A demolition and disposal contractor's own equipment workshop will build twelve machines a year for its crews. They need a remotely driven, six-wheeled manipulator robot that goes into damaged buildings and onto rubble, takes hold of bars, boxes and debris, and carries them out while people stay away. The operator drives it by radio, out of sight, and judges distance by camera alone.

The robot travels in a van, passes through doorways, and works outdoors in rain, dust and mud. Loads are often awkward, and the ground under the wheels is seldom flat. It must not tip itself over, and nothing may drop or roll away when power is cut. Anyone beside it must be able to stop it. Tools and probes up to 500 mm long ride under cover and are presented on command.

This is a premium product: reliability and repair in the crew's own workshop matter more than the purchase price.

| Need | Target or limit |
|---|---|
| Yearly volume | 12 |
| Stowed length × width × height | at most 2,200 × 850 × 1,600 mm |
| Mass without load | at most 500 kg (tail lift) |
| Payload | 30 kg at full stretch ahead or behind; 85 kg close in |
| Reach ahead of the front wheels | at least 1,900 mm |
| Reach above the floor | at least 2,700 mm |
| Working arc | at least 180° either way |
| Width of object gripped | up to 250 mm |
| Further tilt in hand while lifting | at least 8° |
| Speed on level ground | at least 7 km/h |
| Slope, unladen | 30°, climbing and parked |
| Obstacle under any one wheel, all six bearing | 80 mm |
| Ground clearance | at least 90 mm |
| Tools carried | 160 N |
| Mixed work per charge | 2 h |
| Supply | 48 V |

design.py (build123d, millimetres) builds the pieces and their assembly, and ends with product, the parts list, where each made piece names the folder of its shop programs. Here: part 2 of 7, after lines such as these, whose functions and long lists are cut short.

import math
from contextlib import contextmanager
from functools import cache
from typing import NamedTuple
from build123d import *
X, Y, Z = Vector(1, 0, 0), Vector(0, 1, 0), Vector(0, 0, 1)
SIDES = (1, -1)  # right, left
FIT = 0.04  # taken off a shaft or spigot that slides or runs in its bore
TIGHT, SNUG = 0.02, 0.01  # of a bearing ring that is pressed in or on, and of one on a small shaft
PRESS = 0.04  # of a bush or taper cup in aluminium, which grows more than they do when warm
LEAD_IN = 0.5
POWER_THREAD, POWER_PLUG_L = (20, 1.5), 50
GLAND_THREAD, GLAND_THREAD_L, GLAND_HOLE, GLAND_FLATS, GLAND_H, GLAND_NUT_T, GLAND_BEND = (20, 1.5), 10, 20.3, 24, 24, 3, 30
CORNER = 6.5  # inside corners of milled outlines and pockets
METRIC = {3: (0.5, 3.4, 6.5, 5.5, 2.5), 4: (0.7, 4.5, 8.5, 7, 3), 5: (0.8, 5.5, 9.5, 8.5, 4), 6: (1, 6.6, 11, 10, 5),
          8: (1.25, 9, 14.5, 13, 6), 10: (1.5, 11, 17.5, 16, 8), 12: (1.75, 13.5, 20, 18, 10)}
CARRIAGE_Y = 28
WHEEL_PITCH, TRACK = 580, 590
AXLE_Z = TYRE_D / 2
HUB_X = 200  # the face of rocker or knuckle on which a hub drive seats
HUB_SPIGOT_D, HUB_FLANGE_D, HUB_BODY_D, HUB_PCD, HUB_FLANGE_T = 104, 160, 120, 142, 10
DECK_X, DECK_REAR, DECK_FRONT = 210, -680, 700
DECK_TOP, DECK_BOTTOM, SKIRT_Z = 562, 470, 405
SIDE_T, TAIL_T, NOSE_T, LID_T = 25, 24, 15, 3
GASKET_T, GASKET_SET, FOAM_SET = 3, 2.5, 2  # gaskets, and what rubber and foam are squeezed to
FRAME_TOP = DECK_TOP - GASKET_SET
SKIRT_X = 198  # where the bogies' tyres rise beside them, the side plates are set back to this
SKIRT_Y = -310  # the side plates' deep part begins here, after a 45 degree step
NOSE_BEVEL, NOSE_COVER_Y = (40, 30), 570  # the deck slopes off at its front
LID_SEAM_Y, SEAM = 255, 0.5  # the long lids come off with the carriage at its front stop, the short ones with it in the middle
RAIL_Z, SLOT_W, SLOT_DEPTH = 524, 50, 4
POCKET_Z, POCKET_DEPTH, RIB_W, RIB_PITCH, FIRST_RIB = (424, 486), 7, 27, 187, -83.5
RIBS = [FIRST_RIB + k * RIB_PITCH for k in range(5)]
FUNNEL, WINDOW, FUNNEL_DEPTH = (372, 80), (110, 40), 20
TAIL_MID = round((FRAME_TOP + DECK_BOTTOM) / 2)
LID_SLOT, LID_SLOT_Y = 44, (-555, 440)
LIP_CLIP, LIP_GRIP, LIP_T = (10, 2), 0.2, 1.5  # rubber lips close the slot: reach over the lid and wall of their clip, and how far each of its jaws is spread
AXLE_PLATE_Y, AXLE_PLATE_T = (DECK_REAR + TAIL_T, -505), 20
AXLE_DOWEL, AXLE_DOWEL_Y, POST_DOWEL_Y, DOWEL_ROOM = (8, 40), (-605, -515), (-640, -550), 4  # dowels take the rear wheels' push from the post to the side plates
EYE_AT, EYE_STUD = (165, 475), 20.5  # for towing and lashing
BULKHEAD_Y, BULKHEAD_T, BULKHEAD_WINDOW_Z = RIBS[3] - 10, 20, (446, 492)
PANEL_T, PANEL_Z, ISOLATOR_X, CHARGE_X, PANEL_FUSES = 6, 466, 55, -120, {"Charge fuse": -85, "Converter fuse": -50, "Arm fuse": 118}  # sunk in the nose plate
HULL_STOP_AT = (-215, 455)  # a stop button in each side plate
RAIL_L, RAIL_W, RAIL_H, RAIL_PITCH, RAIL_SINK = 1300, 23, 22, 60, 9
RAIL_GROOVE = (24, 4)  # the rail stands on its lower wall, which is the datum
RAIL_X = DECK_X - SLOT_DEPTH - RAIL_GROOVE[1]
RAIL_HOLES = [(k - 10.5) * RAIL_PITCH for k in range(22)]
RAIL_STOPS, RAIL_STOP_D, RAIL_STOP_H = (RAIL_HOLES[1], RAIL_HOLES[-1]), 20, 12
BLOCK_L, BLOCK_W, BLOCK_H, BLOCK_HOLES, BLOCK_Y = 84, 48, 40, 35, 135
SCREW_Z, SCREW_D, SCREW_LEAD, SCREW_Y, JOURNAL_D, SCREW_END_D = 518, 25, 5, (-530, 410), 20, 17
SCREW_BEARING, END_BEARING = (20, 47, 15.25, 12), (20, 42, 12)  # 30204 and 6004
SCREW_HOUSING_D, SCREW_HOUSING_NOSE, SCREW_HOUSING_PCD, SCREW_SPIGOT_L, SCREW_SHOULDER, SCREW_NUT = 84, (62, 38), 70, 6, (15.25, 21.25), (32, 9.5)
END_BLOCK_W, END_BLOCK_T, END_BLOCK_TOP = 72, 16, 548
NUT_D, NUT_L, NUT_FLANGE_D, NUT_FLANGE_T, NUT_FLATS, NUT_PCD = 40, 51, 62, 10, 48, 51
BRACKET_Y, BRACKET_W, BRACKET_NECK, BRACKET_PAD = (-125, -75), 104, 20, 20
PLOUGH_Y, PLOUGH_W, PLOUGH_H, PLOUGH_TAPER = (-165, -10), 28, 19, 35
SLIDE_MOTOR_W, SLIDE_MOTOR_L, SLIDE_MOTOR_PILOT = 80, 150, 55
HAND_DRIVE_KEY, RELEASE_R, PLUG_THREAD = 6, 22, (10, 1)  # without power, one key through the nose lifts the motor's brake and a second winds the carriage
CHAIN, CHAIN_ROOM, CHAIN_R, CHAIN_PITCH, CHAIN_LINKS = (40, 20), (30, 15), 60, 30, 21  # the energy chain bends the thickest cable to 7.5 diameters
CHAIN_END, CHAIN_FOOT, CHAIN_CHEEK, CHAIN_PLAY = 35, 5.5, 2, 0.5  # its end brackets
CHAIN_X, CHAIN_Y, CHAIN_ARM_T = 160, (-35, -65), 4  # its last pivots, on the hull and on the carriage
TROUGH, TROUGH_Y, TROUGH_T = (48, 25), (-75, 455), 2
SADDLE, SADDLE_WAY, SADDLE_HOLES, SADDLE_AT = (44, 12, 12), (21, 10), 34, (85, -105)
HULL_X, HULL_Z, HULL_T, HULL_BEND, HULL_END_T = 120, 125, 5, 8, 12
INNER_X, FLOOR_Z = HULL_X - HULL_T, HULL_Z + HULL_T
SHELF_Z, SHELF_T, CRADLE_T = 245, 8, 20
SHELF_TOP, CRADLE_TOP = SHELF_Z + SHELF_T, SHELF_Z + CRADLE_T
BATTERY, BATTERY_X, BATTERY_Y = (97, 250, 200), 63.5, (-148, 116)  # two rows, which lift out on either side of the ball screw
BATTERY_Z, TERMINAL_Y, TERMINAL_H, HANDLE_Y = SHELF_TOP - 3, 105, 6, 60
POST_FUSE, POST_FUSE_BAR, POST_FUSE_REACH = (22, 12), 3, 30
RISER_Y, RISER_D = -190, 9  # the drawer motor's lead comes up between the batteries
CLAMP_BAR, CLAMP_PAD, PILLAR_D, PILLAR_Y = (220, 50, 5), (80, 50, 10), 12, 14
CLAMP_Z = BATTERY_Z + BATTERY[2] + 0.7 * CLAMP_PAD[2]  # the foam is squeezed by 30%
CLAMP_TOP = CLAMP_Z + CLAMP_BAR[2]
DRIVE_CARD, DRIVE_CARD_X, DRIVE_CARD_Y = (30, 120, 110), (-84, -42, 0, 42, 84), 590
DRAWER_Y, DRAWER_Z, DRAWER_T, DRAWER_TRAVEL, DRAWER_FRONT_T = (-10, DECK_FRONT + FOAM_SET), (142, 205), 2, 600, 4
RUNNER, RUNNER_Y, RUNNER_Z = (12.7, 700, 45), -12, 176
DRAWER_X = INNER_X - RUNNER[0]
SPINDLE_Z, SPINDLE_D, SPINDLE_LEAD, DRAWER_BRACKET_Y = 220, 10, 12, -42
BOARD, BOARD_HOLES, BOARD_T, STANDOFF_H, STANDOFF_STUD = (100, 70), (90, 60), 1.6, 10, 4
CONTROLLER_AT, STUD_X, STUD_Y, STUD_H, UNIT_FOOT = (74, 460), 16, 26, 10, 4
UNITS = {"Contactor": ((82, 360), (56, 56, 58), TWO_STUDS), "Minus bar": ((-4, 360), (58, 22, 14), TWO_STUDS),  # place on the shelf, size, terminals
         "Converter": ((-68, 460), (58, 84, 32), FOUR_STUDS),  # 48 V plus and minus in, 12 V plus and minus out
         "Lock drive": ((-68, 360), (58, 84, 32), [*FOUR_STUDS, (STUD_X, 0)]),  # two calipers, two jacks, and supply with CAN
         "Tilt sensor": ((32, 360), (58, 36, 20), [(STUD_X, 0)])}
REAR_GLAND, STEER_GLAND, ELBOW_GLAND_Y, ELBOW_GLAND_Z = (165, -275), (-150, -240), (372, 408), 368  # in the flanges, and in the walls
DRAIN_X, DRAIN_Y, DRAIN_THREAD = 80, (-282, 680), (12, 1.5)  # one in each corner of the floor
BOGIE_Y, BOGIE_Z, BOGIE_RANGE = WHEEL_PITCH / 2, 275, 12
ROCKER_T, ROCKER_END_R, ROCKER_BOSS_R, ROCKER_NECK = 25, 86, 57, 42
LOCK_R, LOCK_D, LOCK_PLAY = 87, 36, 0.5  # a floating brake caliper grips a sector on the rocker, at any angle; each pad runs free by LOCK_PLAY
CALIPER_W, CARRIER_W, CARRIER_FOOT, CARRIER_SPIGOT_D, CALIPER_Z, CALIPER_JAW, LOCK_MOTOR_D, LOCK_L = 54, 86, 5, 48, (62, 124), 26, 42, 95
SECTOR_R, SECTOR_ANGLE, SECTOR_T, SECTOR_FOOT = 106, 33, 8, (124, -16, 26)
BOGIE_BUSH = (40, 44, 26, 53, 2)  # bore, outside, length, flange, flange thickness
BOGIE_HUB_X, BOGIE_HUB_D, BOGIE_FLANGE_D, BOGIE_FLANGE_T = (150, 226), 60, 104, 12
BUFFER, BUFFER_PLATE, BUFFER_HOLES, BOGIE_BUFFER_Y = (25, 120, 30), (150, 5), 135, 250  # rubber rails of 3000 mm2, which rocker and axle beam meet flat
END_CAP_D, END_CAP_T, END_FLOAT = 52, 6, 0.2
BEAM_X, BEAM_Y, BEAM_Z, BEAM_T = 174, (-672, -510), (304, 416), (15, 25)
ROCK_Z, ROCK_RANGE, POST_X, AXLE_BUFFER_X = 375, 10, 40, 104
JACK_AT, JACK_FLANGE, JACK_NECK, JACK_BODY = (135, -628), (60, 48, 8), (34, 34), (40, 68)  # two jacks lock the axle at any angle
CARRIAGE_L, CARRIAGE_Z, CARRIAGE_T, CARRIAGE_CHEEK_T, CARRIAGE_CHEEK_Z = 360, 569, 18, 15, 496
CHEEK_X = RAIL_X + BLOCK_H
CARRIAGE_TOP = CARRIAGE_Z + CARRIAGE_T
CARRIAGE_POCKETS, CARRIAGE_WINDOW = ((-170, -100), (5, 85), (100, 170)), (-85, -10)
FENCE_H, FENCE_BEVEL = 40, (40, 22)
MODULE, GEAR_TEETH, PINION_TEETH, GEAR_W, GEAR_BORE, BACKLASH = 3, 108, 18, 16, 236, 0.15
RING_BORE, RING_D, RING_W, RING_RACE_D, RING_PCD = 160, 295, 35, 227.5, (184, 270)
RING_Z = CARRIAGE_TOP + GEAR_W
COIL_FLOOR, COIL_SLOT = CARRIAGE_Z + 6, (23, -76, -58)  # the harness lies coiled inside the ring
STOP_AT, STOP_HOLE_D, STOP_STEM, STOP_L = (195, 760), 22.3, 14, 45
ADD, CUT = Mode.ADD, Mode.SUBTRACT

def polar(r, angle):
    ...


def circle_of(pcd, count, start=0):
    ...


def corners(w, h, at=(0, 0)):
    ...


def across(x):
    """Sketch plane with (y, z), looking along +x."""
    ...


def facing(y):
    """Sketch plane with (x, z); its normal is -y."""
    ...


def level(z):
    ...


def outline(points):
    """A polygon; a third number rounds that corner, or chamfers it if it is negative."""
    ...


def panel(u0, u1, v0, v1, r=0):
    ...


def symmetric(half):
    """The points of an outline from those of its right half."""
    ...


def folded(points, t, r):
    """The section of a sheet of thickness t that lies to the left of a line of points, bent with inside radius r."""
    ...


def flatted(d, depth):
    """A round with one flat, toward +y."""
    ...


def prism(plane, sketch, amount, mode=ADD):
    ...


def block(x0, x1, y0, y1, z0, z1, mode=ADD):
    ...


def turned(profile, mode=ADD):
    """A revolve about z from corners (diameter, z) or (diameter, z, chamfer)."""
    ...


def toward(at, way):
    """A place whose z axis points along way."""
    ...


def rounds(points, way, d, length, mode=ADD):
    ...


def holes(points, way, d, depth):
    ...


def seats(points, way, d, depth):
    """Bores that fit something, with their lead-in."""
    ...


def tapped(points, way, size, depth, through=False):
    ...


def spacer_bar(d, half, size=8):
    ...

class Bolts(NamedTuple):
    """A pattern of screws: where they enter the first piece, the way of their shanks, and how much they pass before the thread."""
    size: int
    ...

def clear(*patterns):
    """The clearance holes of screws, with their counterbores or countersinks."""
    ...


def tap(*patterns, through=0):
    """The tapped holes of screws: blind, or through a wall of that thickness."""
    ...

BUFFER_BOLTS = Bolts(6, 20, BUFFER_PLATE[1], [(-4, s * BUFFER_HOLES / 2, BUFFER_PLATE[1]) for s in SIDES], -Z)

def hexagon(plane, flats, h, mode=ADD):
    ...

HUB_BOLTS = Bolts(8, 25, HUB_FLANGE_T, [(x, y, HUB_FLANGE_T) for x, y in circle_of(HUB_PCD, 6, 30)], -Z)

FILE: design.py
def hub_frame(side, y):
    """Where a hub drive stands; its socket looks toward the bogie's pivot."""
    return Pos(side * HUB_X, y, AXLE_Z) * Rot(0, 90 * side, 0) * Rot(0, 0, 180 * (y > 0))


# ======== Deck ========

SIDE_X = DECK_X - SIDE_T
STEP_Y = SKIRT_Y - (DECK_BOTTOM - SKIRT_Z)
NOSE_Y, NOSE_TOP = DECK_FRONT - NOSE_T, FRAME_TOP - NOSE_BEVEL[1]
EDGE_X, SKIRT_MID, LID_MID = DECK_X - SIDE_T / 2, (SIDE_X + SKIRT_X) / 2, DECK_TOP + LID_T / 2
PANEL_Y = NOSE_Y + PANEL_T
PANEL_INSIDE = PANEL_Y - 46  # where the leads of isolator and fuse holders end
TAIL_BOLTS = Bolts(6, 30, TAIL_T, [(EDGE_X, DECK_REAR, z) for z in (484, 550)], Y, sunk=True)
NOSE_PLATE_BOLTS = Bolts(6, 30, NOSE_T, [(SKIRT_MID, DECK_FRONT, z) for z in (425, 462, 499)], -Y, "ISO7380")
AXLE_PLATE_BOLTS = Bolts(8, 35, SIDE_T, [(DECK_X, y, DECK_BOTTOM + AXLE_PLATE_T / 2) for y in (-625, -585, -545)], -X, sunk=True)
BULKHEAD_BOLTS = Bolts(8, 30, SKIRT_X - SIDE_X, [(SKIRT_X, RIBS[3], z) for z in (442, 474)], -X, "ISO10642")
THRUST_BOLTS = Bolts(8, 25, RAIL_X - SIDE_X, [(RAIL_X, RIBS[3], RAIL_Z)], -X, sunk=True)  # under the rail, it holds the bulkhead level with the ball screw
AXLE_DOWELS = {s: [(s * SIDE_X, y, DECK_BOTTOM + AXLE_PLATE_T / 2) for y in AXLE_DOWEL_Y] for s in SIDES}
POST_DOWELS = [(0, y, DECK_BOTTOM) for y in POST_DOWEL_Y]
RAIL_BOLTS = Bolts(6, 25, RAIL_H - RAIL_SINK, [(RAIL_X + RAIL_H - RAIL_SINK, y, RAIL_Z) for y in RAIL_HOLES if y not in RAIL_STOPS], -X)
RAIL_STOP_BOLTS = Bolts(6, 45, RAIL_H + RAIL_STOP_H, [(RAIL_X + RAIL_H + RAIL_STOP_H, y, RAIL_Z) for y in RAIL_STOPS], -X)
LID_BOLTS = Bolts(5, 16, LID_T + GASKET_SET, [(EDGE_X, LID_SEAM_Y - 25 - k * 170, DECK_TOP + LID_T) for k in range(6)], -Z, "ISO7380")
LID_TAIL_BOLTS = LID_BOLTS._replace(points=[(60, DECK_REAR + TAIL_T - 7, DECK_TOP + LID_T)])
FRONT_LID_BOLTS = LID_BOLTS._replace(points=[(EDGE_X, y, DECK_TOP + LID_T) for y in (LID_SEAM_Y + 25, (LID_SEAM_Y + NOSE_COVER_Y) / 2, NOSE_COVER_Y - 25)])
NOSE_COVER_BOLTS = Bolts(5, 10, LID_T, [(EDGE_X, NOSE_COVER_Y + y, FRAME_TOP + LID_T) for y in (12, 60)], -Z, "ISO7380")
HULL_BOLTS = Bolts(6, 16, HULL_T, [(SKIRT_MID, y, SKIRT_Z - HULL_T) for y in (-270, -180, RIBS[0], 160, 230, 350, 420, 655)], Z)
BOGIE_BUFFERS = {s: [Pos(s * (HUB_X - ROCKER_T / 2), BOGIE_Y + k * BOGIE_BUFFER_Y, SKIRT_Z - HULL_T) * Rot(180, 0, 90 + 90 * s) for k in (-1, 1)] for s in SIDES}
BOGIE_BUFFER_BOLTS = BUFFER_BOLTS._replace(grip=BUFFER_PLATE[1] + HULL_T)
FLOOR_BOLTS = Bolts(5, 12, LID_T, [(EDGE_X, y, DECK_BOTTOM - LID_T) for y in (-490, -410)], Z, "ISO7380")
POST_BOLTS = Bolts(10, 30, AXLE_PLATE_T, [(x, y, DECK_BOTTOM + AXLE_PLATE_T) for x, y in corners(48, 56, (0, -600))], -Z, sunk=True)
END_BLOCK_Y = SCREW_Y[0] - END_BLOCK_T
END_BLOCK_BOLTS = Bolts(6, 70, END_BLOCK_TOP - DECK_BOTTOM - AXLE_PLATE_T, [(s * 28, END_BLOCK_Y + END_BLOCK_T / 2, END_BLOCK_TOP) for s in SIDES], -Z)
SCREW_HOUSING_BOLTS = Bolts(6, 25, BULKHEAD_T, [(x, BULKHEAD_Y + BULKHEAD_T, SCREW_Z + z) for x, z in circle_of(SCREW_HOUSING_PCD, 4, 45)], -Y, sunk=True)
SLIDE_MOTOR_Y = BULKHEAD_Y + BULKHEAD_T
SLIDE_MOTOR_BOLTS = Bolts(6, 25, 10, [(x, SLIDE_MOTOR_Y + 10, z) for x, z in corners(66, 66, (0, SCREW_Z))], -Y)
TAIL_CAMERA_BOLTS = Bolts(4, 12, 4, [(s * 68, DECK_REAR + TAIL_T + 4, TAIL_MID) for s in SIDES], -Y)
AXLE_BUFFERS = [Pos(s * AXLE_BUFFER_X, BEAM_Y[1] + 1 - BUFFER[0] / 2, DECK_BOTTOM) * Rot(180, 0, -90) for s in SIDES]
JACKS = [Pos(s * JACK_AT[0], JACK_AT[1], DECK_BOTTOM + AXLE_PLATE_T) for s in SIDES]
JACK_BOLTS = Bolts(6, 25, JACK_FLANGE[2], [(x, y, JACK_FLANGE[2]) for x, y in corners(JACK_FLANGE[0] - 12, JACK_FLANGE[1] - 12)], -Z)
EYE_BOLTS = [(s * EYE_AT[0], DECK_FRONT, EYE_AT[1]) for s in SIDES]
NOSE_PLUGS = [(0, DECK_FRONT, z) for z in (SCREW_Z, SCREW_Z - RELEASE_R)]
ISOLATOR_BOLTS = Bolts(4, 10, 4, [(ISOLATOR_X + s * 28, PANEL_Y + 4, PANEL_Z) for s in SIDES], -Y)
HULL_STOPS = {s: toward((s * (SKIRT_X - POCKET_DEPTH), *HULL_STOP_AT), X * s) for s in SIDES}


@cache
def make_right_side_plate():
    rear, front, datum = DECK_REAR + TAIL_T, NOSE_Y, RAIL_Z - RAIL_W / 2
    low, high = POCKET_Z
    slant = lambda z: (SKIRT_Y + 6 + low - z, z)
    with BuildPart() as plate:
        prism(across(SIDE_X), outline([(rear, DECK_BOTTOM), (STEP_Y, DECK_BOTTOM, 7), (SKIRT_Y, SKIRT_Z), (front, SKIRT_Z), (front, NOSE_TOP), (front - NOSE_BEVEL[0], FRAME_TOP, 4), (rear, FRAME_TOP)]), SIDE_T)
        block(DECK_X - SLOT_DEPTH, DECK_X, rear, front, RAIL_Z - SLOT_W / 2, RAIL_Z + SLOT_W / 2, CUT)
        block(RAIL_X, DECK_X, rear, front, datum, datum + RAIL_GROOVE[0], CUT)
        prism(across(SKIRT_X), outline([slant(SKIRT_Z), (front, SKIRT_Z), (front, high), (*slant(high), CORNER)]), DECK_X - SKIRT_X, CUT)
        first = RIBS[0] - RIB_W / 2
        prism(across(SKIRT_X), outline([(*slant(low), CORNER), (first, low, CORNER), (first, high, CORNER), (*slant(high), CORNER)]), -POCKET_DEPTH, CUT)
        for a, b in zip(RIBS, RIBS[1:]):
            prism(across(SKIRT_X), panel(a + RIB_W / 2, b - RIB_W / 2, low, high, CORNER), -POCKET_DEPTH, CUT)
        seats([(DECK_X, y, z) for _, y, z in AXLE_DOWELS[1]], -X, AXLE_DOWEL[0] - TIGHT, SIDE_T)
        clear(AXLE_PLATE_BOLTS, BULKHEAD_BOLTS, THRUST_BOLTS)
        holes([HULL_STOPS[1].position], -X, STOP_HOLE_D, SIDE_T)
        tap(RAIL_BOLTS, RAIL_STOP_BOLTS, through=RAIL_X - SIDE_X)
        tap(TAIL_BOLTS, NOSE_PLATE_BOLTS, LID_BOLTS, FRONT_LID_BOLTS, NOSE_COVER_BOLTS, HULL_BOLTS, FLOOR_BOLTS, *(BOGIE_BUFFER_BOLTS.seen_from(at.inverse()) for at in BOGIE_BUFFERS[1]))
    return plate.part


def make_left_side_plate():
    with BuildPart() as plate:
        add(mirror(make_right_side_plate(), Plane.YZ, mode=Mode.PRIVATE))
    return plate.part


def make_tail_plate(funnel=True):
    with BuildPart() as plate:
        prism(facing(DECK_REAR), panel(-DECK_X, DECK_X, DECK_BOTTOM, FRAME_TOP), -TAIL_T)
        prism(facing(DECK_REAR), outline([(*p, CORNER) for p in corners(WINDOW[0] + 6, WINDOW[1] + 6, (0, TAIL_MID))]), -TAIL_T, CUT)
        if funnel:  # the camera's field of view
            loft([facing(y) * outline(corners(*size, (0, TAIL_MID))) for y, size in ((DECK_REAR, FUNNEL), (DECK_REAR + FUNNEL_DEPTH, WINDOW))], mode=CUT)
        clear(*TAIL_BOLTS.both())
        tap(TAIL_CAMERA_BOLTS, through=TAIL_T)
        tap(*LID_TAIL_BOLTS.both())
    return plate.part


def make_tail_camera():
    face = DECK_REAR + TAIL_T
    with BuildPart() as camera:
        prism(facing(face - 8), outline([(*p, 7) for p in corners(WINDOW[0] - 6, WINDOW[1] - 6, (0, TAIL_MID))]), -48)
        block(-76, 76, face, face + 4, TAIL_MID - 24.5, TAIL_MID + 24.5)
        holes([(0, face - 8, TAIL_MID)], Y, 18, 4)
        holes([(s * 32, face - 8, TAIL_MID) for s in SIDES], Y, 12, 1.5)
        clear(TAIL_CAMERA_BOLTS)
    return camera.part


def make_nose_plate():
    """Its pockets shelter the isolator, the charging socket and the fuses, which are worked from the front, between the wheels."""
    with BuildPart() as plate:
        prism(facing(DECK_FRONT), outline(symmetric([(SKIRT_X, SKIRT_Z), (SKIRT_X, POCKET_Z[1], CORNER), (DECK_X, POCKET_Z[1]), (DECK_X, NOSE_TOP)])), NOSE_T)
        for s in SIDES:
            prism(facing(DECK_FRONT), panel(s * RIB_W / 2, s * (EYE_AT[0] - RIB_W), POCKET_Z[0], 2 * PANEL_Z - POCKET_Z[0], CORNER), NOSE_T - PANEL_T, CUT)
        holes([(ISOLATOR_X, PANEL_Y, PANEL_Z)], -Y, 41, PANEL_T)
        holes([(x, PANEL_Y, PANEL_Z) for x in (CHARGE_X, *PANEL_FUSES.values())], -Y, POWER_THREAD[0], PANEL_T)
        holes(NOSE_PLUGS, -Y, PLUG_THREAD[0], NOSE_T)
        clear(*NOSE_PLATE_BOLTS.both())
        tap(ISOLATOR_BOLTS, through=PANEL_T)
        tapped(EYE_BOLTS, -Y, 12, NOSE_T, True)
    return plate.part


def make_nose_cover():
    with BuildPart() as cover:
        prism(across(-DECK_X), folded([(NOSE_COVER_Y + SEAM, FRAME_TOP), (NOSE_Y - NOSE_BEVEL[0], FRAME_TOP), (NOSE_Y, NOSE_TOP)], LID_T, 4), 2 * DECK_X)
        clear(*NOSE_COVER_BOLTS.both())
    return cover.part


def make_axle_plate():
    d, length = AXLE_DOWEL
    with BuildPart() as plate:
        prism(level(DECK_BOTTOM), panel(-SIDE_X, SIDE_X, *AXLE_PLATE_Y), AXLE_PLATE_T)
        for s in SIDES:
            prism(level(DECK_BOTTOM + AXLE_PLATE_T), panel(s * 50, s * 100, -635, -540, CORNER), -12, CUT)
            seats(AXLE_DOWELS[s], X * -s, d - TIGHT, length - SIDE_T + DOWEL_ROOM)
        seats([Vector(p) + Z * AXLE_PLATE_T for p in POST_DOWELS], -Z, d - TIGHT, AXLE_PLATE_T)
        holes([at.position for at in JACKS], -Z, JACK_NECK[0] + 0.5, AXLE_PLATE_T)
        clear(POST_BOLTS)
        tap(*AXLE_PLATE_BOLTS.both())
        tap(END_BLOCK_BOLTS, *(JACK_BOLTS.seen_from(at.inverse()) for at in JACKS), *(BUFFER_BOLTS.seen_from(at.inverse()) for at in AXLE_BUFFERS), through=AXLE_PLATE_T)
    return plate.part


def make_bulkhead():
    with BuildPart() as plate:
        prism(facing(SLIDE_MOTOR_Y), outline(symmetric([(SIDE_X, 432), (SIDE_X, DECK_TOP)])), BULKHEAD_T)
        for s in SIDES:  # the leads to the nose pass through these
            prism(facing(SLIDE_MOTOR_Y), panel(s * 56, s * 156, *BULKHEAD_WINDOW_Z, 12), BULKHEAD_T, CUT)
        seats([(0, SLIDE_MOTOR_Y, SCREW_Z)], -Y, SLIDE_MOTOR_PILOT, BULKHEAD_T)
        clear(SCREW_HOUSING_BOLTS)
        tap(*BULKHEAD_BOLTS.both(), *THRUST_BOLTS.both())
        tap(SLIDE_MOTOR_BOLTS, through=BULKHEAD_T)
    return plate.part


def make_deck_lid():
    """Over the batteries and the main fuse."""
    w, rear = LID_SLOT / 2, LID_SLOT_Y[0]
    with BuildPart() as lid:
        prism(level(DECK_TOP), outline([(SEAM / 2, DECK_REAR), (DECK_X, DECK_REAR, 3), (DECK_X, LID_SEAM_Y), (w, LID_SEAM_Y), (w, rear), (SEAM / 2, rear)]), LID_T)
        clear(LID_BOLTS, LID_TAIL_BOLTS)
    return lid.part


def make_front_lid():
    """Over the contactor, the converter and the controller board."""
    w, front = LID_SLOT / 2, LID_SLOT_Y[1]
    with BuildPart() as lid:
        prism(level(DECK_TOP), outline([(w, LID_SEAM_Y + SEAM), (DECK_X, LID_SEAM_Y + SEAM), (DECK_X, NOSE_COVER_Y), (SEAM / 2, NOSE_COVER_Y), (SEAM / 2, front), (w, front)]), LID_T)
        clear(FRONT_LID_BOLTS)
    return lid.part


def make_lid_gasket():
    """It stays on the frame when a lid comes off."""
    inner = DECK_REAR + TAIL_T
    with BuildPart() as gasket:
        prism(level(FRAME_TOP), outline([(0, DECK_REAR), (DECK_X, DECK_REAR, 3), (DECK_X, NOSE_COVER_Y), (SIDE_X, NOSE_COVER_Y), (SIDE_X, inner), (0, inner)]), GASKET_T)
        holes(LID_BOLTS.points + LID_TAIL_BOLTS.points + FRONT_LID_BOLTS.points, -Z, METRIC[5][1], LID_BOLTS.grip)
    return gasket.part


def make_slot_lip():
    """It meets its fellow over the ball screw, and is clipped in one length on the edges of both lids; either lid slides out of it sideways. Where the plough holds it aside, that part is left off"""
    w, (reach, wall), (rear, front), jaw = LID_SLOT / 2, LIP_CLIP, LID_SLOT_Y, LID_T / 2 - LIP_GRIP
    half = [(0, LIP_T / 2), (w - wall, LIP_T / 2), (w - wall, LID_T / 2 + wall, 1), (w + reach, LID_T / 2 + wall, 1), (w + reach, jaw), (w, jaw)]
    with BuildPart() as lip:
        prism(facing(front), outline([(p[0], LID_MID + s * p[1], *p[2:]) for s in SIDES for p in half[::s]]), front - rear)
        prism(level(DECK_TOP), Pos(0, CARRIAGE_Y) * plough_outline(), LID_T, CUT)
    return lip.part


def make_deck_floor():
    with BuildPart() as floor:
        prism(across(-DECK_X), folded([(SKIRT_Y - SEAM / 2, SKIRT_Z + SEAM / 2), (STEP_Y, DECK_BOTTOM), (AXLE_PLATE_Y[1], DECK_BOTTOM)], LID_T, 4), 2 * DECK_X)
        clear(*FLOOR_BOLTS.both())
    return floor.part


# ======== Slide ========

SCREW_AXIS = Pos(0, SCREW_Y[1], SCREW_Z) * Rot(-90, 0, 0)  # z forward from the fixed bearing's shoulder
SCREW_NUT_Z = SCREW_SHOULDER[1] + SCREW_BEARING[2]
SCREW_END = 88
CHEEK_BOLTS = Bolts(8, 70, FENCE_H + CARRIAGE_T, [(CHEEK_X + CARRIAGE_CHEEK_T / 2, y, CARRIAGE_TOP + FENCE_H) for y in (-130, -92.5, 0, 92.5, 130)], -Z)
BLOCK_BOLTS = Bolts(6, 16, 9, [(CHEEK_X + 9, y, z) for s in SIDES for y, z in corners(BLOCK_HOLES, BLOCK_HOLES, (s * BLOCK_Y, RAIL_Z))], -X)
NUT_BOLTS = Bolts(6, 25, NUT_FLANGE_T, [(x, BRACKET_Y[0] - NUT_FLANGE_T, SCREW_Z + z) for x, z in (polar(NUT_PCD / 2, a) for a in (0, 45, 135, 180, 225, 315))], Y)
BRACKET_BOLTS = Bolts(8, 25, CARRIAGE_T, [(0, BRACKET_Y[0] + y, CARRIAGE_TOP) for y in (11, 34)], -Z, sunk=True)
PLOUGH_BOLTS = Bolts(4, 30, CARRIAGE_T, [(0, PLOUGH_Y[0] + 22, CARRIAGE_TOP)], -Z, sunk=True), Bolts(4, 16, COIL_FLOOR - CARRIAGE_Z, [(0, PLOUGH_Y[1] - 22, COIL_FLOOR)], -Z, "ISO10642")
SADDLE_BOLTS = Bolts(4, 16, SADDLE[2], [(s * SADDLE_HOLES / 2, 0, SADDLE[2]) for s in SIDES], -Z)
CHAIN_Z = [SKIRT_Z + TROUGH_T + CHAIN[1] / 2 + k * 2 * CHAIN_R for k in (0, 1)]  # of its lower and upper run
CHAIN_BEND_Y = (CHAIN_LINKS * CHAIN_PITCH - math.pi * CHAIN_R + sum(CHAIN_Y) + CARRIAGE_Y) / 2  # the bend travels half as far as the carriage
CHAIN_ARM_Z = CHAIN_Z[1] + CHAIN[1] / 2 + CHAIN_PLAY + CHAIN_FOOT
CHAIN_ARM_BOLTS = Bolts(4, 12, CHAIN_ARM_T, [((BRACKET_W - BRACKET_PAD) / 2, y, CHAIN_ARM_Z + CHAIN_ARM_T) for y in (BRACKET_Y[0] + 10, BRACKET_Y[1] - 10)], -Z, "ISO10642")
CHAIN_FOOT_BOLTS = Bolts(4, 12, HULL_T + TROUGH_T, [(CHAIN_X + s * 9, CHAIN_Y[0] - CHAIN_END / 2, SKIRT_Z - HULL_T) for s in SIDES], Z, "ISO7380")
CHAIN_HEAD_BOLTS = Bolts(4, 8, CHAIN_ARM_T, [(CHAIN_X + s * 9, CHAIN_Y[1] - CHAIN_END / 2, CHAIN_ARM_Z + CHAIN_ARM_T) for s in SIDES], -Z, "ISO10642")
TROUGH_BOLTS = Bolts(4, 8, TROUGH_T, [(CHAIN_X + s * 9, TROUGH_Y[1] - 10, SKIRT_Z + TROUGH_T) for s in SIDES], -Z, "ISO7380")
ARM_SADDLE = Pos(*SADDLE_AT, CHAIN_ARM_Z) * Rot(180, 0, 0)
RING_BOLTS = Bolts(10, 55, RING_W + GEAR_W, [(x, y, RING_Z + RING_W) for x, y in circle_of(RING_PCD[1], 12, 15)], -Z, sunk=True)


def rail_section(play):
    w, waist = RAIL_W / 2 + play, 8.3 + play
    return outline(symmetric([(w, 0), (w, 8), (waist, 11), (waist, 15), (w, 18), (w, RAIL_H + play)]))


def make_rail():
    """It lies on z = 0, along y."""
    with BuildPart() as rail:
        prism(facing(RAIL_L / 2), rail_section(0), RAIL_L)
        holes([(0, y, RAIL_H) for y in RAIL_HOLES], -Z, 7, RAIL_H)
        holes([(0, y, RAIL_H) for y in RAIL_HOLES], -Z, 11, RAIL_SINK)
    return rail.part


RAIL_BLOCK_BOLTS = Bolts(6, 6, 0, [(x, y, BLOCK_H) for x, y in corners(BLOCK_HOLES, BLOCK_HOLES)], -Z)


def make_rail_block():
    with BuildPart() as carriage:
        block(-BLOCK_W / 2, BLOCK_W / 2, -29, 29, 5.5, BLOCK_H)
        block(1 - BLOCK_W / 2, BLOCK_W / 2 - 1, -BLOCK_L / 2, BLOCK_L / 2, 5.5, BLOCK_H - 1)
        prism(facing(BLOCK_L / 2), rail_section(0.1), BLOCK_L, CUT)
        tap(RAIL_BLOCK_BOLTS, through=9)
    return carriage.part


def make_rail_stop():
    with BuildPart() as stop:
        turned([(6.6, -4), (10.8, -4, LEAD_IN), (10.8, 0), (RAIL_STOP_D, 0), (RAIL_STOP_D, RAIL_STOP_H, 1), (6.6, RAIL_STOP_H)])
    return stop.part


def make_ball_screw():
    start = SCREW_Y[0] - SCREW_Y[1]
    with BuildPart() as screw:
        turned([(0, start - END_BLOCK_T), (JOURNAL_D, start - END_BLOCK_T, 1), (JOURNAL_D, start), (SCREW_D, start), (SCREW_D, 0), (JOURNAL_D, 0), (JOURNAL_D, 53), (0, 53)])
        prism(level(53), flatted(SCREW_END_D - FIT, 1.5), SCREW_END - 53)
    return screw.part


def make_ball_nut():
    y = BRACKET_Y[0] - NUT_FLANGE_T
    with BuildPart() as nut:
        rounds([(0, y, SCREW_Z)], Y, NUT_FLANGE_D, NUT_FLANGE_T)
        block(-NUT_FLANGE_D, NUT_FLANGE_D, y, BRACKET_Y[0], SCREW_Z - NUT_FLATS / 2, SCREW_Z + NUT_FLATS / 2, Mode.INTERSECT)
        rounds([(0, y, SCREW_Z)], Y, NUT_D - FIT, NUT_L)
        holes([(0, y, SCREW_Z)], Y, SCREW_D, NUT_L)
        clear(NUT_BOLTS)
    return nut.part


def make_screw_housing():
    """Its spigot and the motor's pilot share one bore of the bulkhead; its nose passes under the plough."""
    end, bore, (nose, length), pilot = BULKHEAD_Y - SCREW_Y[1], SCREW_BEARING[1] - PRESS, SCREW_HOUSING_NOSE, SLIDE_MOTOR_PILOT - FIT
    with BuildPart() as housing:
        turned([(bore, 0, LEAD_IN), (nose, 0, 2), (nose, length), (SCREW_HOUSING_D, length, 1), (SCREW_HOUSING_D, end, LEAD_IN), (pilot, end), (pilot, end + SCREW_SPIGOT_L, 1), (bore, end + SCREW_SPIGOT_L, LEAD_IN),
                (bore, SCREW_SHOULDER[1]), (40, SCREW_SHOULDER[1]), (40, SCREW_SHOULDER[0]), (bore, SCREW_SHOULDER[0])])
        tap(SCREW_HOUSING_BOLTS.seen_from(SCREW_AXIS))
    return housing.part


def make_end_block():
    with BuildPart() as end:
        prism(facing(SCREW_Y[0]), panel(-END_BLOCK_W / 2, END_BLOCK_W / 2, DECK_BOTTOM + AXLE_PLATE_T, END_BLOCK_TOP), END_BLOCK_T)
        seats([(0, SCREW_Y[0], SCREW_Z)], -Y, END_BEARING[1], END_BLOCK_T)
        clear(END_BLOCK_BOLTS)
    return end.part

def make_slide_motor():
    z = SLIDE_MOTOR_Y - SCREW_Y[1]
    with BuildPart() as motor:
        prism(level(z), outline([(*p, 4) for p in corners(SLIDE_MOTOR_W, SLIDE_MOTOR_W)]), 10)
        turned([(28.4, z - 3), (SLIDE_MOTOR_PILOT - FIT, z - 3), (SLIDE_MOTOR_PILOT - FIT, z), (76, z), (76, z + 115), (66, z + 115), (66, z + SLIDE_MOTOR_L, 3), (0, z + SLIDE_MOTOR_L), (0, z + 100), (28.4, z + 100)])
        holes([(0, 0, z)], Z, 28.4, 10)
        holes([(0, 0, z)], Z, 14.4, SLIDE_MOTOR_L)
        hexagon(Plane(origin=(0, RELEASE_R, z + SLIDE_MOTOR_L)), HAND_DRIVE_KEY, -6, CUT)  # the brake's release screw
        clear(SLIDE_MOTOR_BOLTS.seen_from(SCREW_AXIS))
    return motor.part


def make_slide_motor_shaft():
    z = SLIDE_MOTOR_Y - SCREW_Y[1]
    with BuildPart() as shaft:
        turned([(0, 62), (28, 62), (28, z + 99.7), (14, z + 99.7), (14, z + SLIDE_MOTOR_L, LEAD_IN), (0, z + SLIDE_MOTOR_L)])
        prism(level(62), flatted(SCREW_END_D, 1.5), SCREW_END - 62, CUT)
        hexagon(level(z + SLIDE_MOTOR_L), HAND_DRIVE_KEY, -10, CUT)
    return shaft.part


def make_nut_bracket():
    w, neck, top = BRACKET_W / 2, BRACKET_NECK / 2, SCREW_Z + 28
    with BuildPart() as bracket:
        prism(facing(BRACKET_Y[0]), outline([(-w, SCREW_Z - 26, 5), (w, SCREW_Z - 26, 5), (w, CHAIN_ARM_Z), (w - BRACKET_PAD, CHAIN_ARM_Z), (w - BRACKET_PAD, top, CORNER), (neck, top, CORNER), (neck, CARRIAGE_Z),
                                             (-neck, CARRIAGE_Z), (-neck, top, CORNER), (-w, top, 2)]), BRACKET_Y[0] - BRACKET_Y[1])
        seats([(0, BRACKET_Y[0], SCREW_Z)], Y, NUT_D, BRACKET_Y[1] - BRACKET_Y[0])
        tap(NUT_BOLTS, BRACKET_BOLTS, CHAIN_ARM_BOLTS)
    return bracket.part


def make_chain_arm():
    """It draws the energy chain along, and holds the cables on their way to the plough."""
    inner, outer, (rear, front) = BRACKET_W / 2 - BRACKET_PAD, CHAIN_X + CHAIN[0] / 2, BRACKET_Y
    with BuildPart() as arm:
        prism(level(CHAIN_ARM_Z), outline([(inner, rear, 3), (outer, rear, 10), (outer, CHAIN_Y[1], 3), (outer - CHAIN[0], CHAIN_Y[1]), (inner, front, 3)]), CHAIN_ARM_T)
        clear(CHAIN_ARM_BOLTS, CHAIN_HEAD_BOLTS)
        tap(SADDLE_BOLTS.seen_from(ARM_SADDLE.inverse()), through=CHAIN_ARM_T)
    return arm.part


def make_chain_trough():
    (w, h), (rear, front) = TROUGH, TROUGH_Y
    with BuildPart() as trough:
        prism(facing(front), folded([(CHAIN_X + x, SKIRT_Z + z) for x, z in ((-w / 2, h), (-w / 2, 0), (w / 2, 0), (w / 2, h))], TROUGH_T, TROUGH_T), front - rear)
        clear(CHAIN_FOOT_BOLTS, TROUGH_BOLTS)
    return trough.part


def make_energy_chain():
    """The fixed end bracket and the links, which roll in the trough."""
    pivots, (w, h) = (CHAIN_Y[0], CHAIN_Y[1] + CARRIAGE_Y), CHAIN
    with BuildPart() as chain:
        for (wide, high), mode in ((CHAIN, ADD), (CHAIN_ROOM, CUT)):
            with BuildSketch(across(CHAIN_X)) as band:
                with Locations((CHAIN_BEND_Y, sum(CHAIN_Z) / 2)):
                    Circle(CHAIN_R + high / 2)
                    Circle(CHAIN_R - high / 2, mode=CUT)
                    Rectangle(2 * CHAIN_R, 4 * CHAIN_R, align=(Align.MAX, Align.CENTER), mode=CUT)
                for y, z in zip((pivots[0] - CHAIN_END, pivots[1] - h / 2), CHAIN_Z):
                    add(panel(y, CHAIN_BEND_Y, z - high / 2, z + high / 2))
            extrude(band.sketch, wide / 2, both=True, mode=mode)
        block(CHAIN_X - w / 2, CHAIN_X + w / 2, pivots[0] - CHAIN_END, pivots[0], CHAIN_Z[0] - h / 2, CHAIN_Z[0] - h / 2 + CHAIN_FOOT)
        for y, z in zip(pivots, CHAIN_Z):
            with Locations(*((CHAIN_X, y + (k + 0.5) * CHAIN_PITCH, z) for k in range(int((CHAIN_BEND_Y - y) / CHAIN_PITCH)))):
                Box(CHAIN_ROOM[0], CHAIN_PITCH / 2, h, mode=CUT)
        tap(CHAIN_FOOT_BOLTS, through=CHAIN_FOOT)
    return chain.part


def make_chain_bracket():
    """The chain's moving end: its cheeks take the last link between them."""
    inner, foot, (rear, front) = CHAIN[0] / 2 + CHAIN_PLAY, CHAIN_Z[1] - CHAIN[1] / 2, (CHAIN_Y[1] - CHAIN_END, CHAIN_Y[1] + CHAIN[1] / 2)
    with BuildPart() as bracket:
        prism(across(CHAIN_X - inner - CHAIN_CHEEK), outline([(rear, CHAIN_Z[1]), (rear + CHAIN[1], foot), (front, foot, 8), (front, CHAIN_ARM_Z), (rear, CHAIN_ARM_Z)]), 2 * (inner + CHAIN_CHEEK))
        block(CHAIN_X - inner, CHAIN_X + inner, rear, front, foot, CHAIN_ARM_Z - CHAIN_FOOT, mode=CUT)
        tap(CHAIN_HEAD_BOLTS, through=CHAIN_FOOT)
    return bracket.part


def plough_outline():
    (rear, front), w = PLOUGH_Y, PLOUGH_W / 2
    return outline(symmetric([(3, rear, 2), (w, rear + PLOUGH_TAPER, 20), (w, front - PLOUGH_TAPER, 20), (3, front, 2)]))


def make_lip_plough():
    """It parts the slot's lips, and keeps them off the bracket's neck and the harness."""
    with BuildPart() as plough:
        prism(level(CARRIAGE_Z), plough_outline(), -PLOUGH_H)
        prism(level(CARRIAGE_Z), panel(-COIL_SLOT[0] / 2, COIL_SLOT[0] / 2, BRACKET_Y[0] - 4, COIL_SLOT[2], 5), -PLOUGH_H, CUT)
        tap(*PLOUGH_BOLTS, through=PLOUGH_H)
    return plough.part


def make_carriage_plate():
    w, length = CHEEK_X + CARRIAGE_CHEEK_T, CARRIAGE_L / 2
    with BuildPart() as plate:
        prism(level(CARRIAGE_Z), panel(-w, w, -length, length, 3), CARRIAGE_T)
        for s in SIDES:
            for k in SIDES:  # lightened
                prism(level(CARRIAGE_TOP), outline([(s * 172, k * 10, CORNER), (s * 228, k * 10, CORNER), (s * 228, k * 164, CORNER), (s * 70, k * 164, CORNER), (s * 150, k * 90, 60)]), -11, CUT)
        holes([(0, 0, COIL_FLOOR)], Z, RING_BORE, CARRIAGE_T)
        prism(level(CARRIAGE_Z), panel(-COIL_SLOT[0] / 2, COIL_SLOT[0] / 2, *COIL_SLOT[1:], 5), CARRIAGE_T, CUT)
        clear(BRACKET_BOLTS, *PLOUGH_BOLTS, *CHEEK_BOLTS.both())
        tap(RING_BOLTS, through=CARRIAGE_T)
    return plate.part


def make_carriage_cheek():
    outer, length = CHEEK_X + CARRIAGE_CHEEK_T, CARRIAGE_L / 2
    with BuildPart() as cheek:
        prism(across(CHEEK_X), outline([(-length, CARRIAGE_CHEEK_Z - 4, 5), (length, CARRIAGE_CHEEK_Z - 4, 5), (length, CARRIAGE_Z), (-length, CARRIAGE_Z)]), CARRIAGE_CHEEK_T)
        for ends in CARRIAGE_POCKETS:
            prism(across(outer), panel(*ends, CARRIAGE_CHEEK_Z + 2, CARRIAGE_Z - 18, CORNER), 9 - CARRIAGE_CHEEK_T, CUT)
        prism(across(outer), panel(*CARRIAGE_WINDOW, CARRIAGE_CHEEK_Z + 14, CARRIAGE_Z - 9, CORNER), -CARRIAGE_CHEEK_T, CUT)
        clear(BLOCK_BOLTS)
        tap(CHEEK_BOLTS)
    return cheek.part


def make_carriage_fence():
    """On each edge of the carriage, it keeps rubble out of the gap under the turret."""
    length, top, (run, drop) = CARRIAGE_L / 2, CARRIAGE_TOP + FENCE_H, FENCE_BEVEL
    with BuildPart() as fence:
        prism(across(CHEEK_X), outline(symmetric([(length - 3, CARRIAGE_TOP), (length - 3, top - drop, 3), (length - run, top, 3)])), CARRIAGE_CHEEK_T)
        clear(CHEEK_BOLTS)
    return fence.part


# ======== Hull and drawer ========

HULL_END_BOLTS = [Bolts(5, 16, HULL_T, [(HULL_X, y, z) for z in (*low, 315, 365)], -X, "ISO7380") for y, low in ((SKIRT_Y + HULL_END_T / 2, (185, 265)), (DECK_FRONT - HULL_END_T / 2, (225,)))]
SHELF_BOLTS = Bolts(4, 16, HULL_T, [(HULL_X, y, SHELF_Z + SHELF_T / 2) for y in (-287, sum(BATTERY_Y) / 2, 360, 510, 660)], -X, "ISO7380")
PIVOT_BLOCK_BOLTS = Bolts(8, 25, HULL_T, [(INNER_X, BOGIE_Y + y, BOGIE_Z + z) for y in (-36, 36) for z in (-12, 45)], X)
PIVOT_FACE = BOGIE_HUB_X[0] - BOGIE_BUSH[4]
LOCK_BOLTS = Bolts(8, 45, PIVOT_FACE - INNER_X, [(INNER_X, BOGIE_Y + s * (CALIPER_W + CARRIER_W) / 4, BOGIE_Z + LOCK_R) for s in SIDES], X)
RUNNER_BOLTS = Bolts(4, 10, HULL_T, [(HULL_X, RUNNER_Y + y, RUNNER_Z) for y in (100, 350, 500)], -X, "ISO7380")
DRAWER_BOLTS = Bolts(4, 8, DRAWER_T, [(DRAWER_X - DRAWER_T, RUNNER_Y + y, RUNNER_Z) for y in (60, 320, 640)], X, "ISO7380")
DRAWER_FRONT_BOLTS = Bolts(4, 6, DRAWER_T, [(x, DRAWER_Y[1] - DRAWER_T, RUNNER_Z + 8) for x in (-70, 0, 70)], Y, "ISO7380")
DRAWER_NUT_BOLTS = Bolts(3, 6, DRAWER_T, [(s * 11, DRAWER_Y[0] + DRAWER_T, SPINDLE_Z) for s in SIDES], -Y)
DRAWER_BRACKET_BOLTS = Bolts(5, 16, BATTERY_Z - SHELF_Z, [(s * 32, DRAWER_BRACKET_Y + 5, BATTERY_Z) for s in SIDES], -Z, "ISO10642")
DRAWER_MOTOR_BOLTS = Bolts(4, 12, 4, [(x, DRAWER_BRACKET_Y - 4, z) for x, z in corners(44, 28, (0, SPINDLE_Z))], Y)
PILLAR_BOLTS = Bolts(6, 35, CRADLE_T, [(0, y + s * PILLAR_Y, SHELF_Z) for y in BATTERY_Y for s in SIDES], Z)
CLAMP_BOLTS = Bolts(6, 20, CLAMP_BAR[2], [(x, y, CLAMP_TOP) for x, y, _ in PILLAR_BOLTS.points], -Z)
CARD_BOLTS = Bolts(4, 10, 3, [(0, s * (DRIVE_CARD[1] / 2 + 7), 3) for s in SIDES], -Z)
UNIT_BOLTS = Bolts(4, 10, UNIT_FOOT, [(s * 36, 0, UNIT_FOOT) for s in SIDES], -Z)
BOARD_BOLTS = Bolts(3, 6, BOARD_T, [(x, y, BOARD_T) for x, y in corners(*BOARD_HOLES)], -Z)
POST_BOLT = Bolts(6, 12, POST_FUSE_BAR, [(0, 0, POST_FUSE_BAR)], -Z, "ISO7380")
TERMINAL_TAPS = Bolts(6, 9, 0, [(0, s * TERMINAL_Y, BATTERY[2] + TERMINAL_H) for s in SIDES], -Z)
PLUS_POST = Pos(BATTERY_X, BATTERY_Y[1] + TERMINAL_Y, BATTERY_Z + BATTERY[2] + TERMINAL_H)
GLANDS = [*(("Hull gland", toward((s * REAR_GLAND[0], REAR_GLAND[1], SKIRT_Z - HULL_T), -Z)) for s in SIDES), ("Steering gland", toward((*STEER_GLAND, SKIRT_Z - HULL_T), -Z)),
          *(("Elbow gland", Plane((s * HULL_X, y, ELBOW_GLAND_Z), x_dir=-Z, z_dir=X * s).location) for y in ELBOW_GLAND_Y for s in SIDES)]
DRAINS = [(s * DRAIN_X, y, HULL_Z) for y in DRAIN_Y for s in SIDES]
BATTERIES = [(s * BATTERY_X, y) for y in BATTERY_Y for s in SIDES]
CARD_PLACES = [Pos(x, DRIVE_CARD_Y, SHELF_TOP) for x in DRIVE_CARD_X]
UNIT_PLACES = {name: Pos(*at, SHELF_TOP) * Rot(0, 0, 90) for name, (at, _, _) in UNITS.items()}
CONTROLLER = Pos(*CONTROLLER_AT, SHELF_TOP + STANDOFF_H) * Rot(0, 0, -90)


def hull_half(side):
    """The tub is too deep for the brake in one piece: its halves are welded along the keel."""
    top = SKIRT_Z - HULL_T
    prism(facing(DECK_FRONT), folded([(side * x, z) for x, z in ((0, HULL_Z), (HULL_X, HULL_Z), (HULL_X, top), (HUB_X, top))][::side], HULL_T, HULL_BEND), DECK_FRONT - SKIRT_Y)
    for bolts in (HULL_BOLTS, *HULL_END_BOLTS, SHELF_BOLTS, PIVOT_BLOCK_BOLTS, LOCK_BOLTS, RUNNER_BOLTS):
        clear(bolts if side > 0 else bolts.mirrored())
    clear(*(BOGIE_BUFFER_BOLTS.seen_from(at.inverse()) for at in BOGIE_BUFFERS[side]))
    for d, z in ((BOGIE_BUSH[0] + 2, BOGIE_Z), (LOCK_MOTOR_D + 2, BOGIE_Z + LOCK_R)):
        holes([(0, BOGIE_Y, z)], X * side, d, HULL_X)
    with Locations(*(at for _, at in GLANDS)):
        Cylinder(GLAND_HOLE / 2, 2 * HULL_T, mode=CUT)
    holes(DRAINS, Z, DRAIN_THREAD[0], HULL_T)


def make_right_hull_half():
    with BuildPart() as half:
        hull_half(1)
        clear(CHAIN_FOOT_BOLTS)
        tap(TROUGH_BOLTS, through=HULL_T)
    return half.part


def make_left_hull_half():
    with BuildPart() as half:
        hull_half(-1)
    return half.part


def hull_end(foot):
    """Its ears fill the corners over the bends of the hull's flanges."""
    r = HULL_BEND + HULL_T
    with BuildSketch(mode=Mode.PRIVATE) as sketch:
        add(outline(symmetric([(INNER_X, *foot), (INNER_X, SKIRT_Z - r), (INNER_X + r / 2, SKIRT_Z - r), (INNER_X + r / 2, SKIRT_Z)])))
        with Locations(*((s * (INNER_X + r), SKIRT_Z - r) for s in SIDES)):
            Circle(r, mode=CUT)
    return sketch.sketch


def make_hull_rear():
    with BuildPart() as plate:
        prism(facing(SKIRT_Y), hull_end((FLOOR_Z, HULL_BEND)), -HULL_END_T)
        tap(*HULL_END_BOLTS[0].both())
    return plate.part


def make_hull_front():
    with BuildPart() as plate:
        prism(facing(DECK_FRONT), hull_end((DRAWER_Z[1] + 3, 0)), HULL_END_T)
        holes([(0, DECK_FRONT, SPINDLE_Z)], -Y, SPINDLE_D + 0.2, HULL_END_T)
        tap(*HULL_END_BOLTS[1].both())
    return plate.part


def make_shelf():
    """The batteries stand 15 deep in its thick part, far more than their pads can give. The electrics stand on its front part, 123 above the floor; water runs off both its ends."""
    rear, cradle = SKIRT_Y + 16, BATTERY_Y[1] + BATTERY[1] / 2 + 6
    with BuildPart() as shelf:
        prism(level(SHELF_Z), panel(-INNER_X, INNER_X, rear, DECK_FRONT - 16, 3), CRADLE_T)
        block(-INNER_X, INNER_X, cradle, DECK_FRONT, SHELF_TOP, CRADLE_TOP, CUT)
        for x, y in BATTERIES:
            prism(level(BATTERY_Z), outline([(*p, 5.5) for p in corners(BATTERY[0] + 1, BATTERY[1] + 1, (x, y))]), CRADLE_T, CUT)
            prism(level(SHELF_Z), outline([(*p, 10.5) for p in corners(50, 170, (x, y))]), SHELF_T, CUT)
        holes([(0, RISER_Y, SHELF_Z)], Z, RISER_D, CRADLE_T)
        clear(DRAWER_BRACKET_BOLTS, PILLAR_BOLTS)
        tap(*SHELF_BOLTS.both())
        tap(*(UNIT_BOLTS.seen_from(at.inverse()) for at in UNIT_PLACES.values()), *(CARD_BOLTS.seen_from(at.inverse()) for at in CARD_PLACES), through=SHELF_T)
        tapped([(CONTROLLER * Pos(x, y, -STANDOFF_H)).position for x, y in corners(*BOARD_HOLES)], -Z, 3, SHELF_T, True)
    return shelf.part


def make_battery():
    w, length, h = BATTERY
    with BuildPart() as battery:
        prism(level(0), outline([(*p, 5) for p in corners(w, length)]), h)
        rounds([(0, s * TERMINAL_Y, h) for s in SIDES], Z, 16, TERMINAL_H)
        tap(TERMINAL_TAPS, through=11)
        for s in SIDES:  # handles, sunk in the lid
            prism(level(h), outline([(*p, 8) for p in corners(w - 14, 54, (0, s * HANDLE_Y))]), -26, CUT)
            rounds([(-w / 2, s * HANDLE_Y, h - 5)], X, 9, w)
    return battery.part


def make_main_fuse():
    """A terminal fuse, bolted on the plus post, so that no lead is unfused."""
    w, h = POST_FUSE
    with BuildPart() as fuse:
        prism(level(0), panel(-w / 2, POST_FUSE_REACH + w / 2, -w / 2, w / 2, 3), POST_FUSE_BAR)
        prism(level(0), outline([(*p, 3) for p in corners(w, w, (POST_FUSE_REACH, 0))]), h)
        rounds([(POST_FUSE_REACH, 0, h)], Z, 9, TERMINAL_H)
        clear(POST_BOLT)
    return fuse.part


def make_panel_fuse():
    """A sealed holder with a screw cap, thread M20 x 1.5."""
    length, d = PANEL_Y - PANEL_INSIDE, POWER_THREAD[0]
    with BuildPart() as holder:
        turned([(0, -length), (17, -length, 1), (17, -7), (d, -7), (d, 0), (26, 0), (26, 4), (22, 4), (22, 22, 2), (0, 22)])
    return holder.part


def make_battery_clamp():
    with BuildPart() as bar:
        prism(level(0), outline([(*p, 3) for p in corners(*CLAMP_BAR[:2])]), CLAMP_BAR[2])
        holes([(0, s * PILLAR_Y, 0) for s in SIDES], Z, METRIC[6][1], CLAMP_BAR[2])
    return bar.part


def make_cable_saddle():
    (length, w, h), (way, high) = SADDLE, SADDLE_WAY
    with BuildPart() as saddle:
        prism(facing(w / 2), outline([(-length / 2, 0), (-way / 2, 0), (-way / 2, high, 4), (way / 2, high, 4), (way / 2, 0), (length / 2, 0), (length / 2, h), (-length / 2, h)]), w)
        clear(SADDLE_BOLTS)
    return saddle.part


def make_clamp_pad():
    with BuildPart() as pad:
        prism(level(0), outline([(*p, 3) for p in corners(*CLAMP_PAD[:2])]), CLAMP_PAD[2])
    return pad.part


def make_clamp_pillar():
    with BuildPart() as pillar:
        spacer_bar(PILLAR_D, (CLAMP_Z - CRADLE_TOP) / 2, 6)
    return pillar.part


def make_drive_card():
    w, length, h = DRIVE_CARD
    with BuildPart() as card:
        block(-w / 2, w / 2, -length / 2, length / 2, 0, h)
        block(-w / 2, w / 2, -length / 2 - 14, length / 2 + 14, 0, 3)
        for k in range(-4, 5):  # cooling fins
            block(w / 2 - 8, w / 2, 12 * k - 3, 12 * k + 3, 6, h, CUT)
        for y in (-40, 0, 40):  # sockets
            block(-12, 4, y - 14, y + 14, h, h + 10)
        clear(CARD_BOLTS)
    return card.part


def make_power_unit(size, terminals):
    """Contactor, fuse holder, minus bar, converter, lock drive or tilt sensor: a case with two feet, and its studs or sockets."""
    w, length, h = size
    with BuildPart() as unit:
        prism(level(0), outline([(*p, min(w, length) / 5) for p in corners(w, length)]), h)
        block(-42, 42, -9, 9, 0, UNIT_FOOT)
        rounds([(x, y, h) for x, y in terminals], Z, 9, STUD_H)
        clear(UNIT_BOLTS)
    return unit.part


def make_isolator():
    x, y, z = ISOLATOR_X, PANEL_Y, PANEL_Z
    with BuildPart() as switch:
        prism(facing(y), outline([(*p, 6) for p in corners(70, 48, (x, z))]), -4)
        rounds([(x, PANEL_INSIDE, z)], Y, 40, y + 16 - PANEL_INSIDE)
        block(x - 5, x + 5, y + 16, y + 32, z - 22, z + 22)
        clear(ISOLATOR_BOLTS)
    return switch.part


def make_drawer():
    (y0, y1), (z0, z1), bend = DRAWER_Y, DRAWER_Z, 2 * DRAWER_T
    with BuildPart() as drawer:
        prism(facing(y1 - bend), folded([(-DRAWER_X, z1), (-DRAWER_X, z0), (DRAWER_X, z0), (DRAWER_X, z1)], DRAWER_T, DRAWER_T), y1 - y0 - 2 * bend)
        prism(across(bend - DRAWER_X), folded([(y0, SPINDLE_Z + 16), (y0, z0), (y1, z0), (y1, z1)], DRAWER_T, DRAWER_T), 2 * (DRAWER_X - bend))
        clear(*DRAWER_BOLTS.both(), DRAWER_FRONT_BOLTS, DRAWER_NUT_BOLTS)
        holes([(0, y0, SPINDLE_Z)], Y, SPINDLE_D + 3, DRAWER_T)
    return drawer.part


def drawer_face():
    return panel(-HULL_X, HULL_X, HULL_Z, SPINDLE_Z + 14, HULL_BEND + HULL_T)


def make_drawer_front():
    with BuildPart() as front:
        prism(facing(DRAWER_Y[1]), drawer_face(), -DRAWER_FRONT_T)
        tap(DRAWER_FRONT_BOLTS, through=DRAWER_FRONT_T)
    return front.part


def make_drawer_gasket():
    with BuildPart() as gasket:
        prism(facing(DRAWER_Y[1]), drawer_face(), GASKET_T)
        prism(facing(DRAWER_Y[1]), panel(-DRAWER_X - 4, DRAWER_X + 4, DRAWER_Z[0] - 4, DRAWER_Z[1] + 4, 4), GASKET_T, CUT)
    return gasket.part


RUNNER_AT = Pos(INNER_X, RUNNER_Y, RUNNER_Z)


def make_runner_rail():
    w, length, h = RUNNER
    with BuildPart() as rail:
        prism(facing(0), outline([(0, -h / 2), (0, h / 2), (2 - w, h / 2), (2 - w, 13), (3.5 - w, 13), (3.5 - w, 16), (-5.3, 16), (-5.3, -16), (3.5 - w, -16), (3.5 - w, -13), (2 - w, -13), (2 - w, -h / 2)]), 4 - length)
        tap(RUNNER_BOLTS.seen_from(RUNNER_AT), through=5.3)
    return rail.part


def make_runner_slide():
    w, length, _ = RUNNER
    with BuildPart() as slide:
        prism(facing(0), outline([(-w, -12.8), (-w, 12.8), (3.7 - w, 12.8), (3.7 - w, 15.9), (-5.5, 15.9), (-5.5, -15.9), (3.7 - w, -15.9), (3.7 - w, -12.8)]), 4 - length)
        tap(DRAWER_BOLTS.seen_from(RUNNER_AT), through=w - 5.5)
    return slide.part


def make_drawer_bracket():
    with BuildPart() as bracket:
        prism(facing(DRAWER_BRACKET_Y), outline(symmetric([(7.5, SPINDLE_Z + 8, CORNER), (7.5, SPINDLE_Z - 22), (40, SPINDLE_Z - 22, 8), (40, SHELF_Z)])), -10)
        tap(DRAWER_MOTOR_BOLTS, through=10)
        tap(DRAWER_BRACKET_BOLTS)
    return bracket.part


def make_drawer_motor():
    with BuildPart() as motor:
        rounds([(0, DRAWER_BRACKET_Y, SPINDLE_Z)], -Y, 36, 95)
        prism(facing(DRAWER_BRACKET_Y), outline([(*p, 4) for p in corners(54, 40, (0, SPINDLE_Z))]), 4)
        holes([(0, DRAWER_BRACKET_Y, SPINDLE_Z)], -Y, SPINDLE_D + 0.2, 30.2)
        clear(DRAWER_MOTOR_BOLTS)
    return motor.part


def make_drawer_spindle():
    with BuildPart() as spindle:
        rounds([(0, DRAWER_BRACKET_Y - 30, SPINDLE_Z)], Y, SPINDLE_D, DECK_FRONT - 4 - DRAWER_BRACKET_Y + 30)
    return spindle.part


def make_drawer_nut():
    with BuildPart() as nut:
        rounds([(0, DRAWER_Y[0], SPINDLE_Z)], -Y, 30, 6)
        rounds([(0, DRAWER_Y[0], SPINDLE_Z)], -Y, 15, 16)
        holes([(0, DRAWER_Y[0], SPINDLE_Z)], -Y, SPINDLE_D, 16)
        tap(DRAWER_NUT_BOLTS, through=6)
    return nut.part


# ======== Bogies: the origin is on the pivot, in the middle of the hull ========

BOGIE = Pos(0, BOGIE_Y, BOGIE_Z)
ROCKER_X = HUB_X - ROCKER_T
BOGIE_HUB_BOLTS = Bolts(8, 30, BOGIE_FLANGE_T, [(ROCKER_X - BOGIE_FLANGE_T, y, z) for y, z in circle_of(84, 6)], X)
BOGIE_END = BOGIE_HUB_X[1] + BOGIE_BUSH[4] + END_FLOAT
SECTOR_X = ROCKER_X - SECTOR_T
SECTOR_BOLTS = Bolts(10, 25, SECTOR_T, [(SECTOR_X, s * y, 5) for s in SIDES for y in (75, 108)], X, "ISO4017")
OUTWARD = Rot(0, 90, 0)  # turns z to +x


def stop_face(at, reach, angle):
    """A point of the slanted face that lies flat on a buffer, reach above the pivot, when it has swung through that angle."""
    return at, reach / math.cos(math.radians(angle)) - at * math.tan(math.radians(angle))


def make_rocker():
    """It is left solid, since the wheels' offset twists it."""
    y, z, r = WHEEL_PITCH / 2, AXLE_Z - BOGIE_Z, ROCKER_END_R
    top = lambda at: stop_face(at, SKIRT_Z - HULL_T - BUFFER[2] - BOGIE_Z, BOGIE_RANGE)
    with BuildPart() as rocker:
        prism(across(ROCKER_X), outline(symmetric([(50, -62, 40), (200, -110, 60), (y - 35, z - r, 60), (y + r, z - r, r - 1), (*top(y + r), 50), (*top(195), 40), (50, ROCKER_NECK, 30), (20, ROCKER_BOSS_R, 30)])), ROCKER_T)
        for s in SIDES:
            tap(HUB_BOLTS.seen_from(hub_frame(1, BOGIE_Y + s * y).inverse() * BOGIE), through=ROCKER_T)
        seats([(HUB_X, s * y, z) for s in SIDES], -X, HUB_SPIGOT_D, ROCKER_T)
        seats([(HUB_X, 0, 0)], -X, BOGIE_HUB_D, ROCKER_T)
        tap(BOGIE_HUB_BOLTS, SECTOR_BOLTS, through=ROCKER_T)
    return rocker.part


def make_lock_sector():
    """It covers the caliper's pads over the bogie's whole swing."""
    (foot, low, high), gap = SECTOR_FOOT, BOGIE_FLANGE_D / 2 + 1
    with BuildPart() as sector:
        with BuildSketch(across(SECTOR_X)):
            Circle(SECTOR_R)
            add(outline(symmetric([(foot, 0), polar(SECTOR_R, 90 - SECTOR_ANGLE), (0, 2 * SECTOR_R)])), mode=Mode.INTERSECT)
            add(panel(-foot, foot, low, high, 10))
            Circle(gap, mode=CUT)
            add(panel(-gap, gap, low, 0), mode=CUT)
        extrude(amount=SECTOR_T)
        clear(SECTOR_BOLTS)
    return sector.part
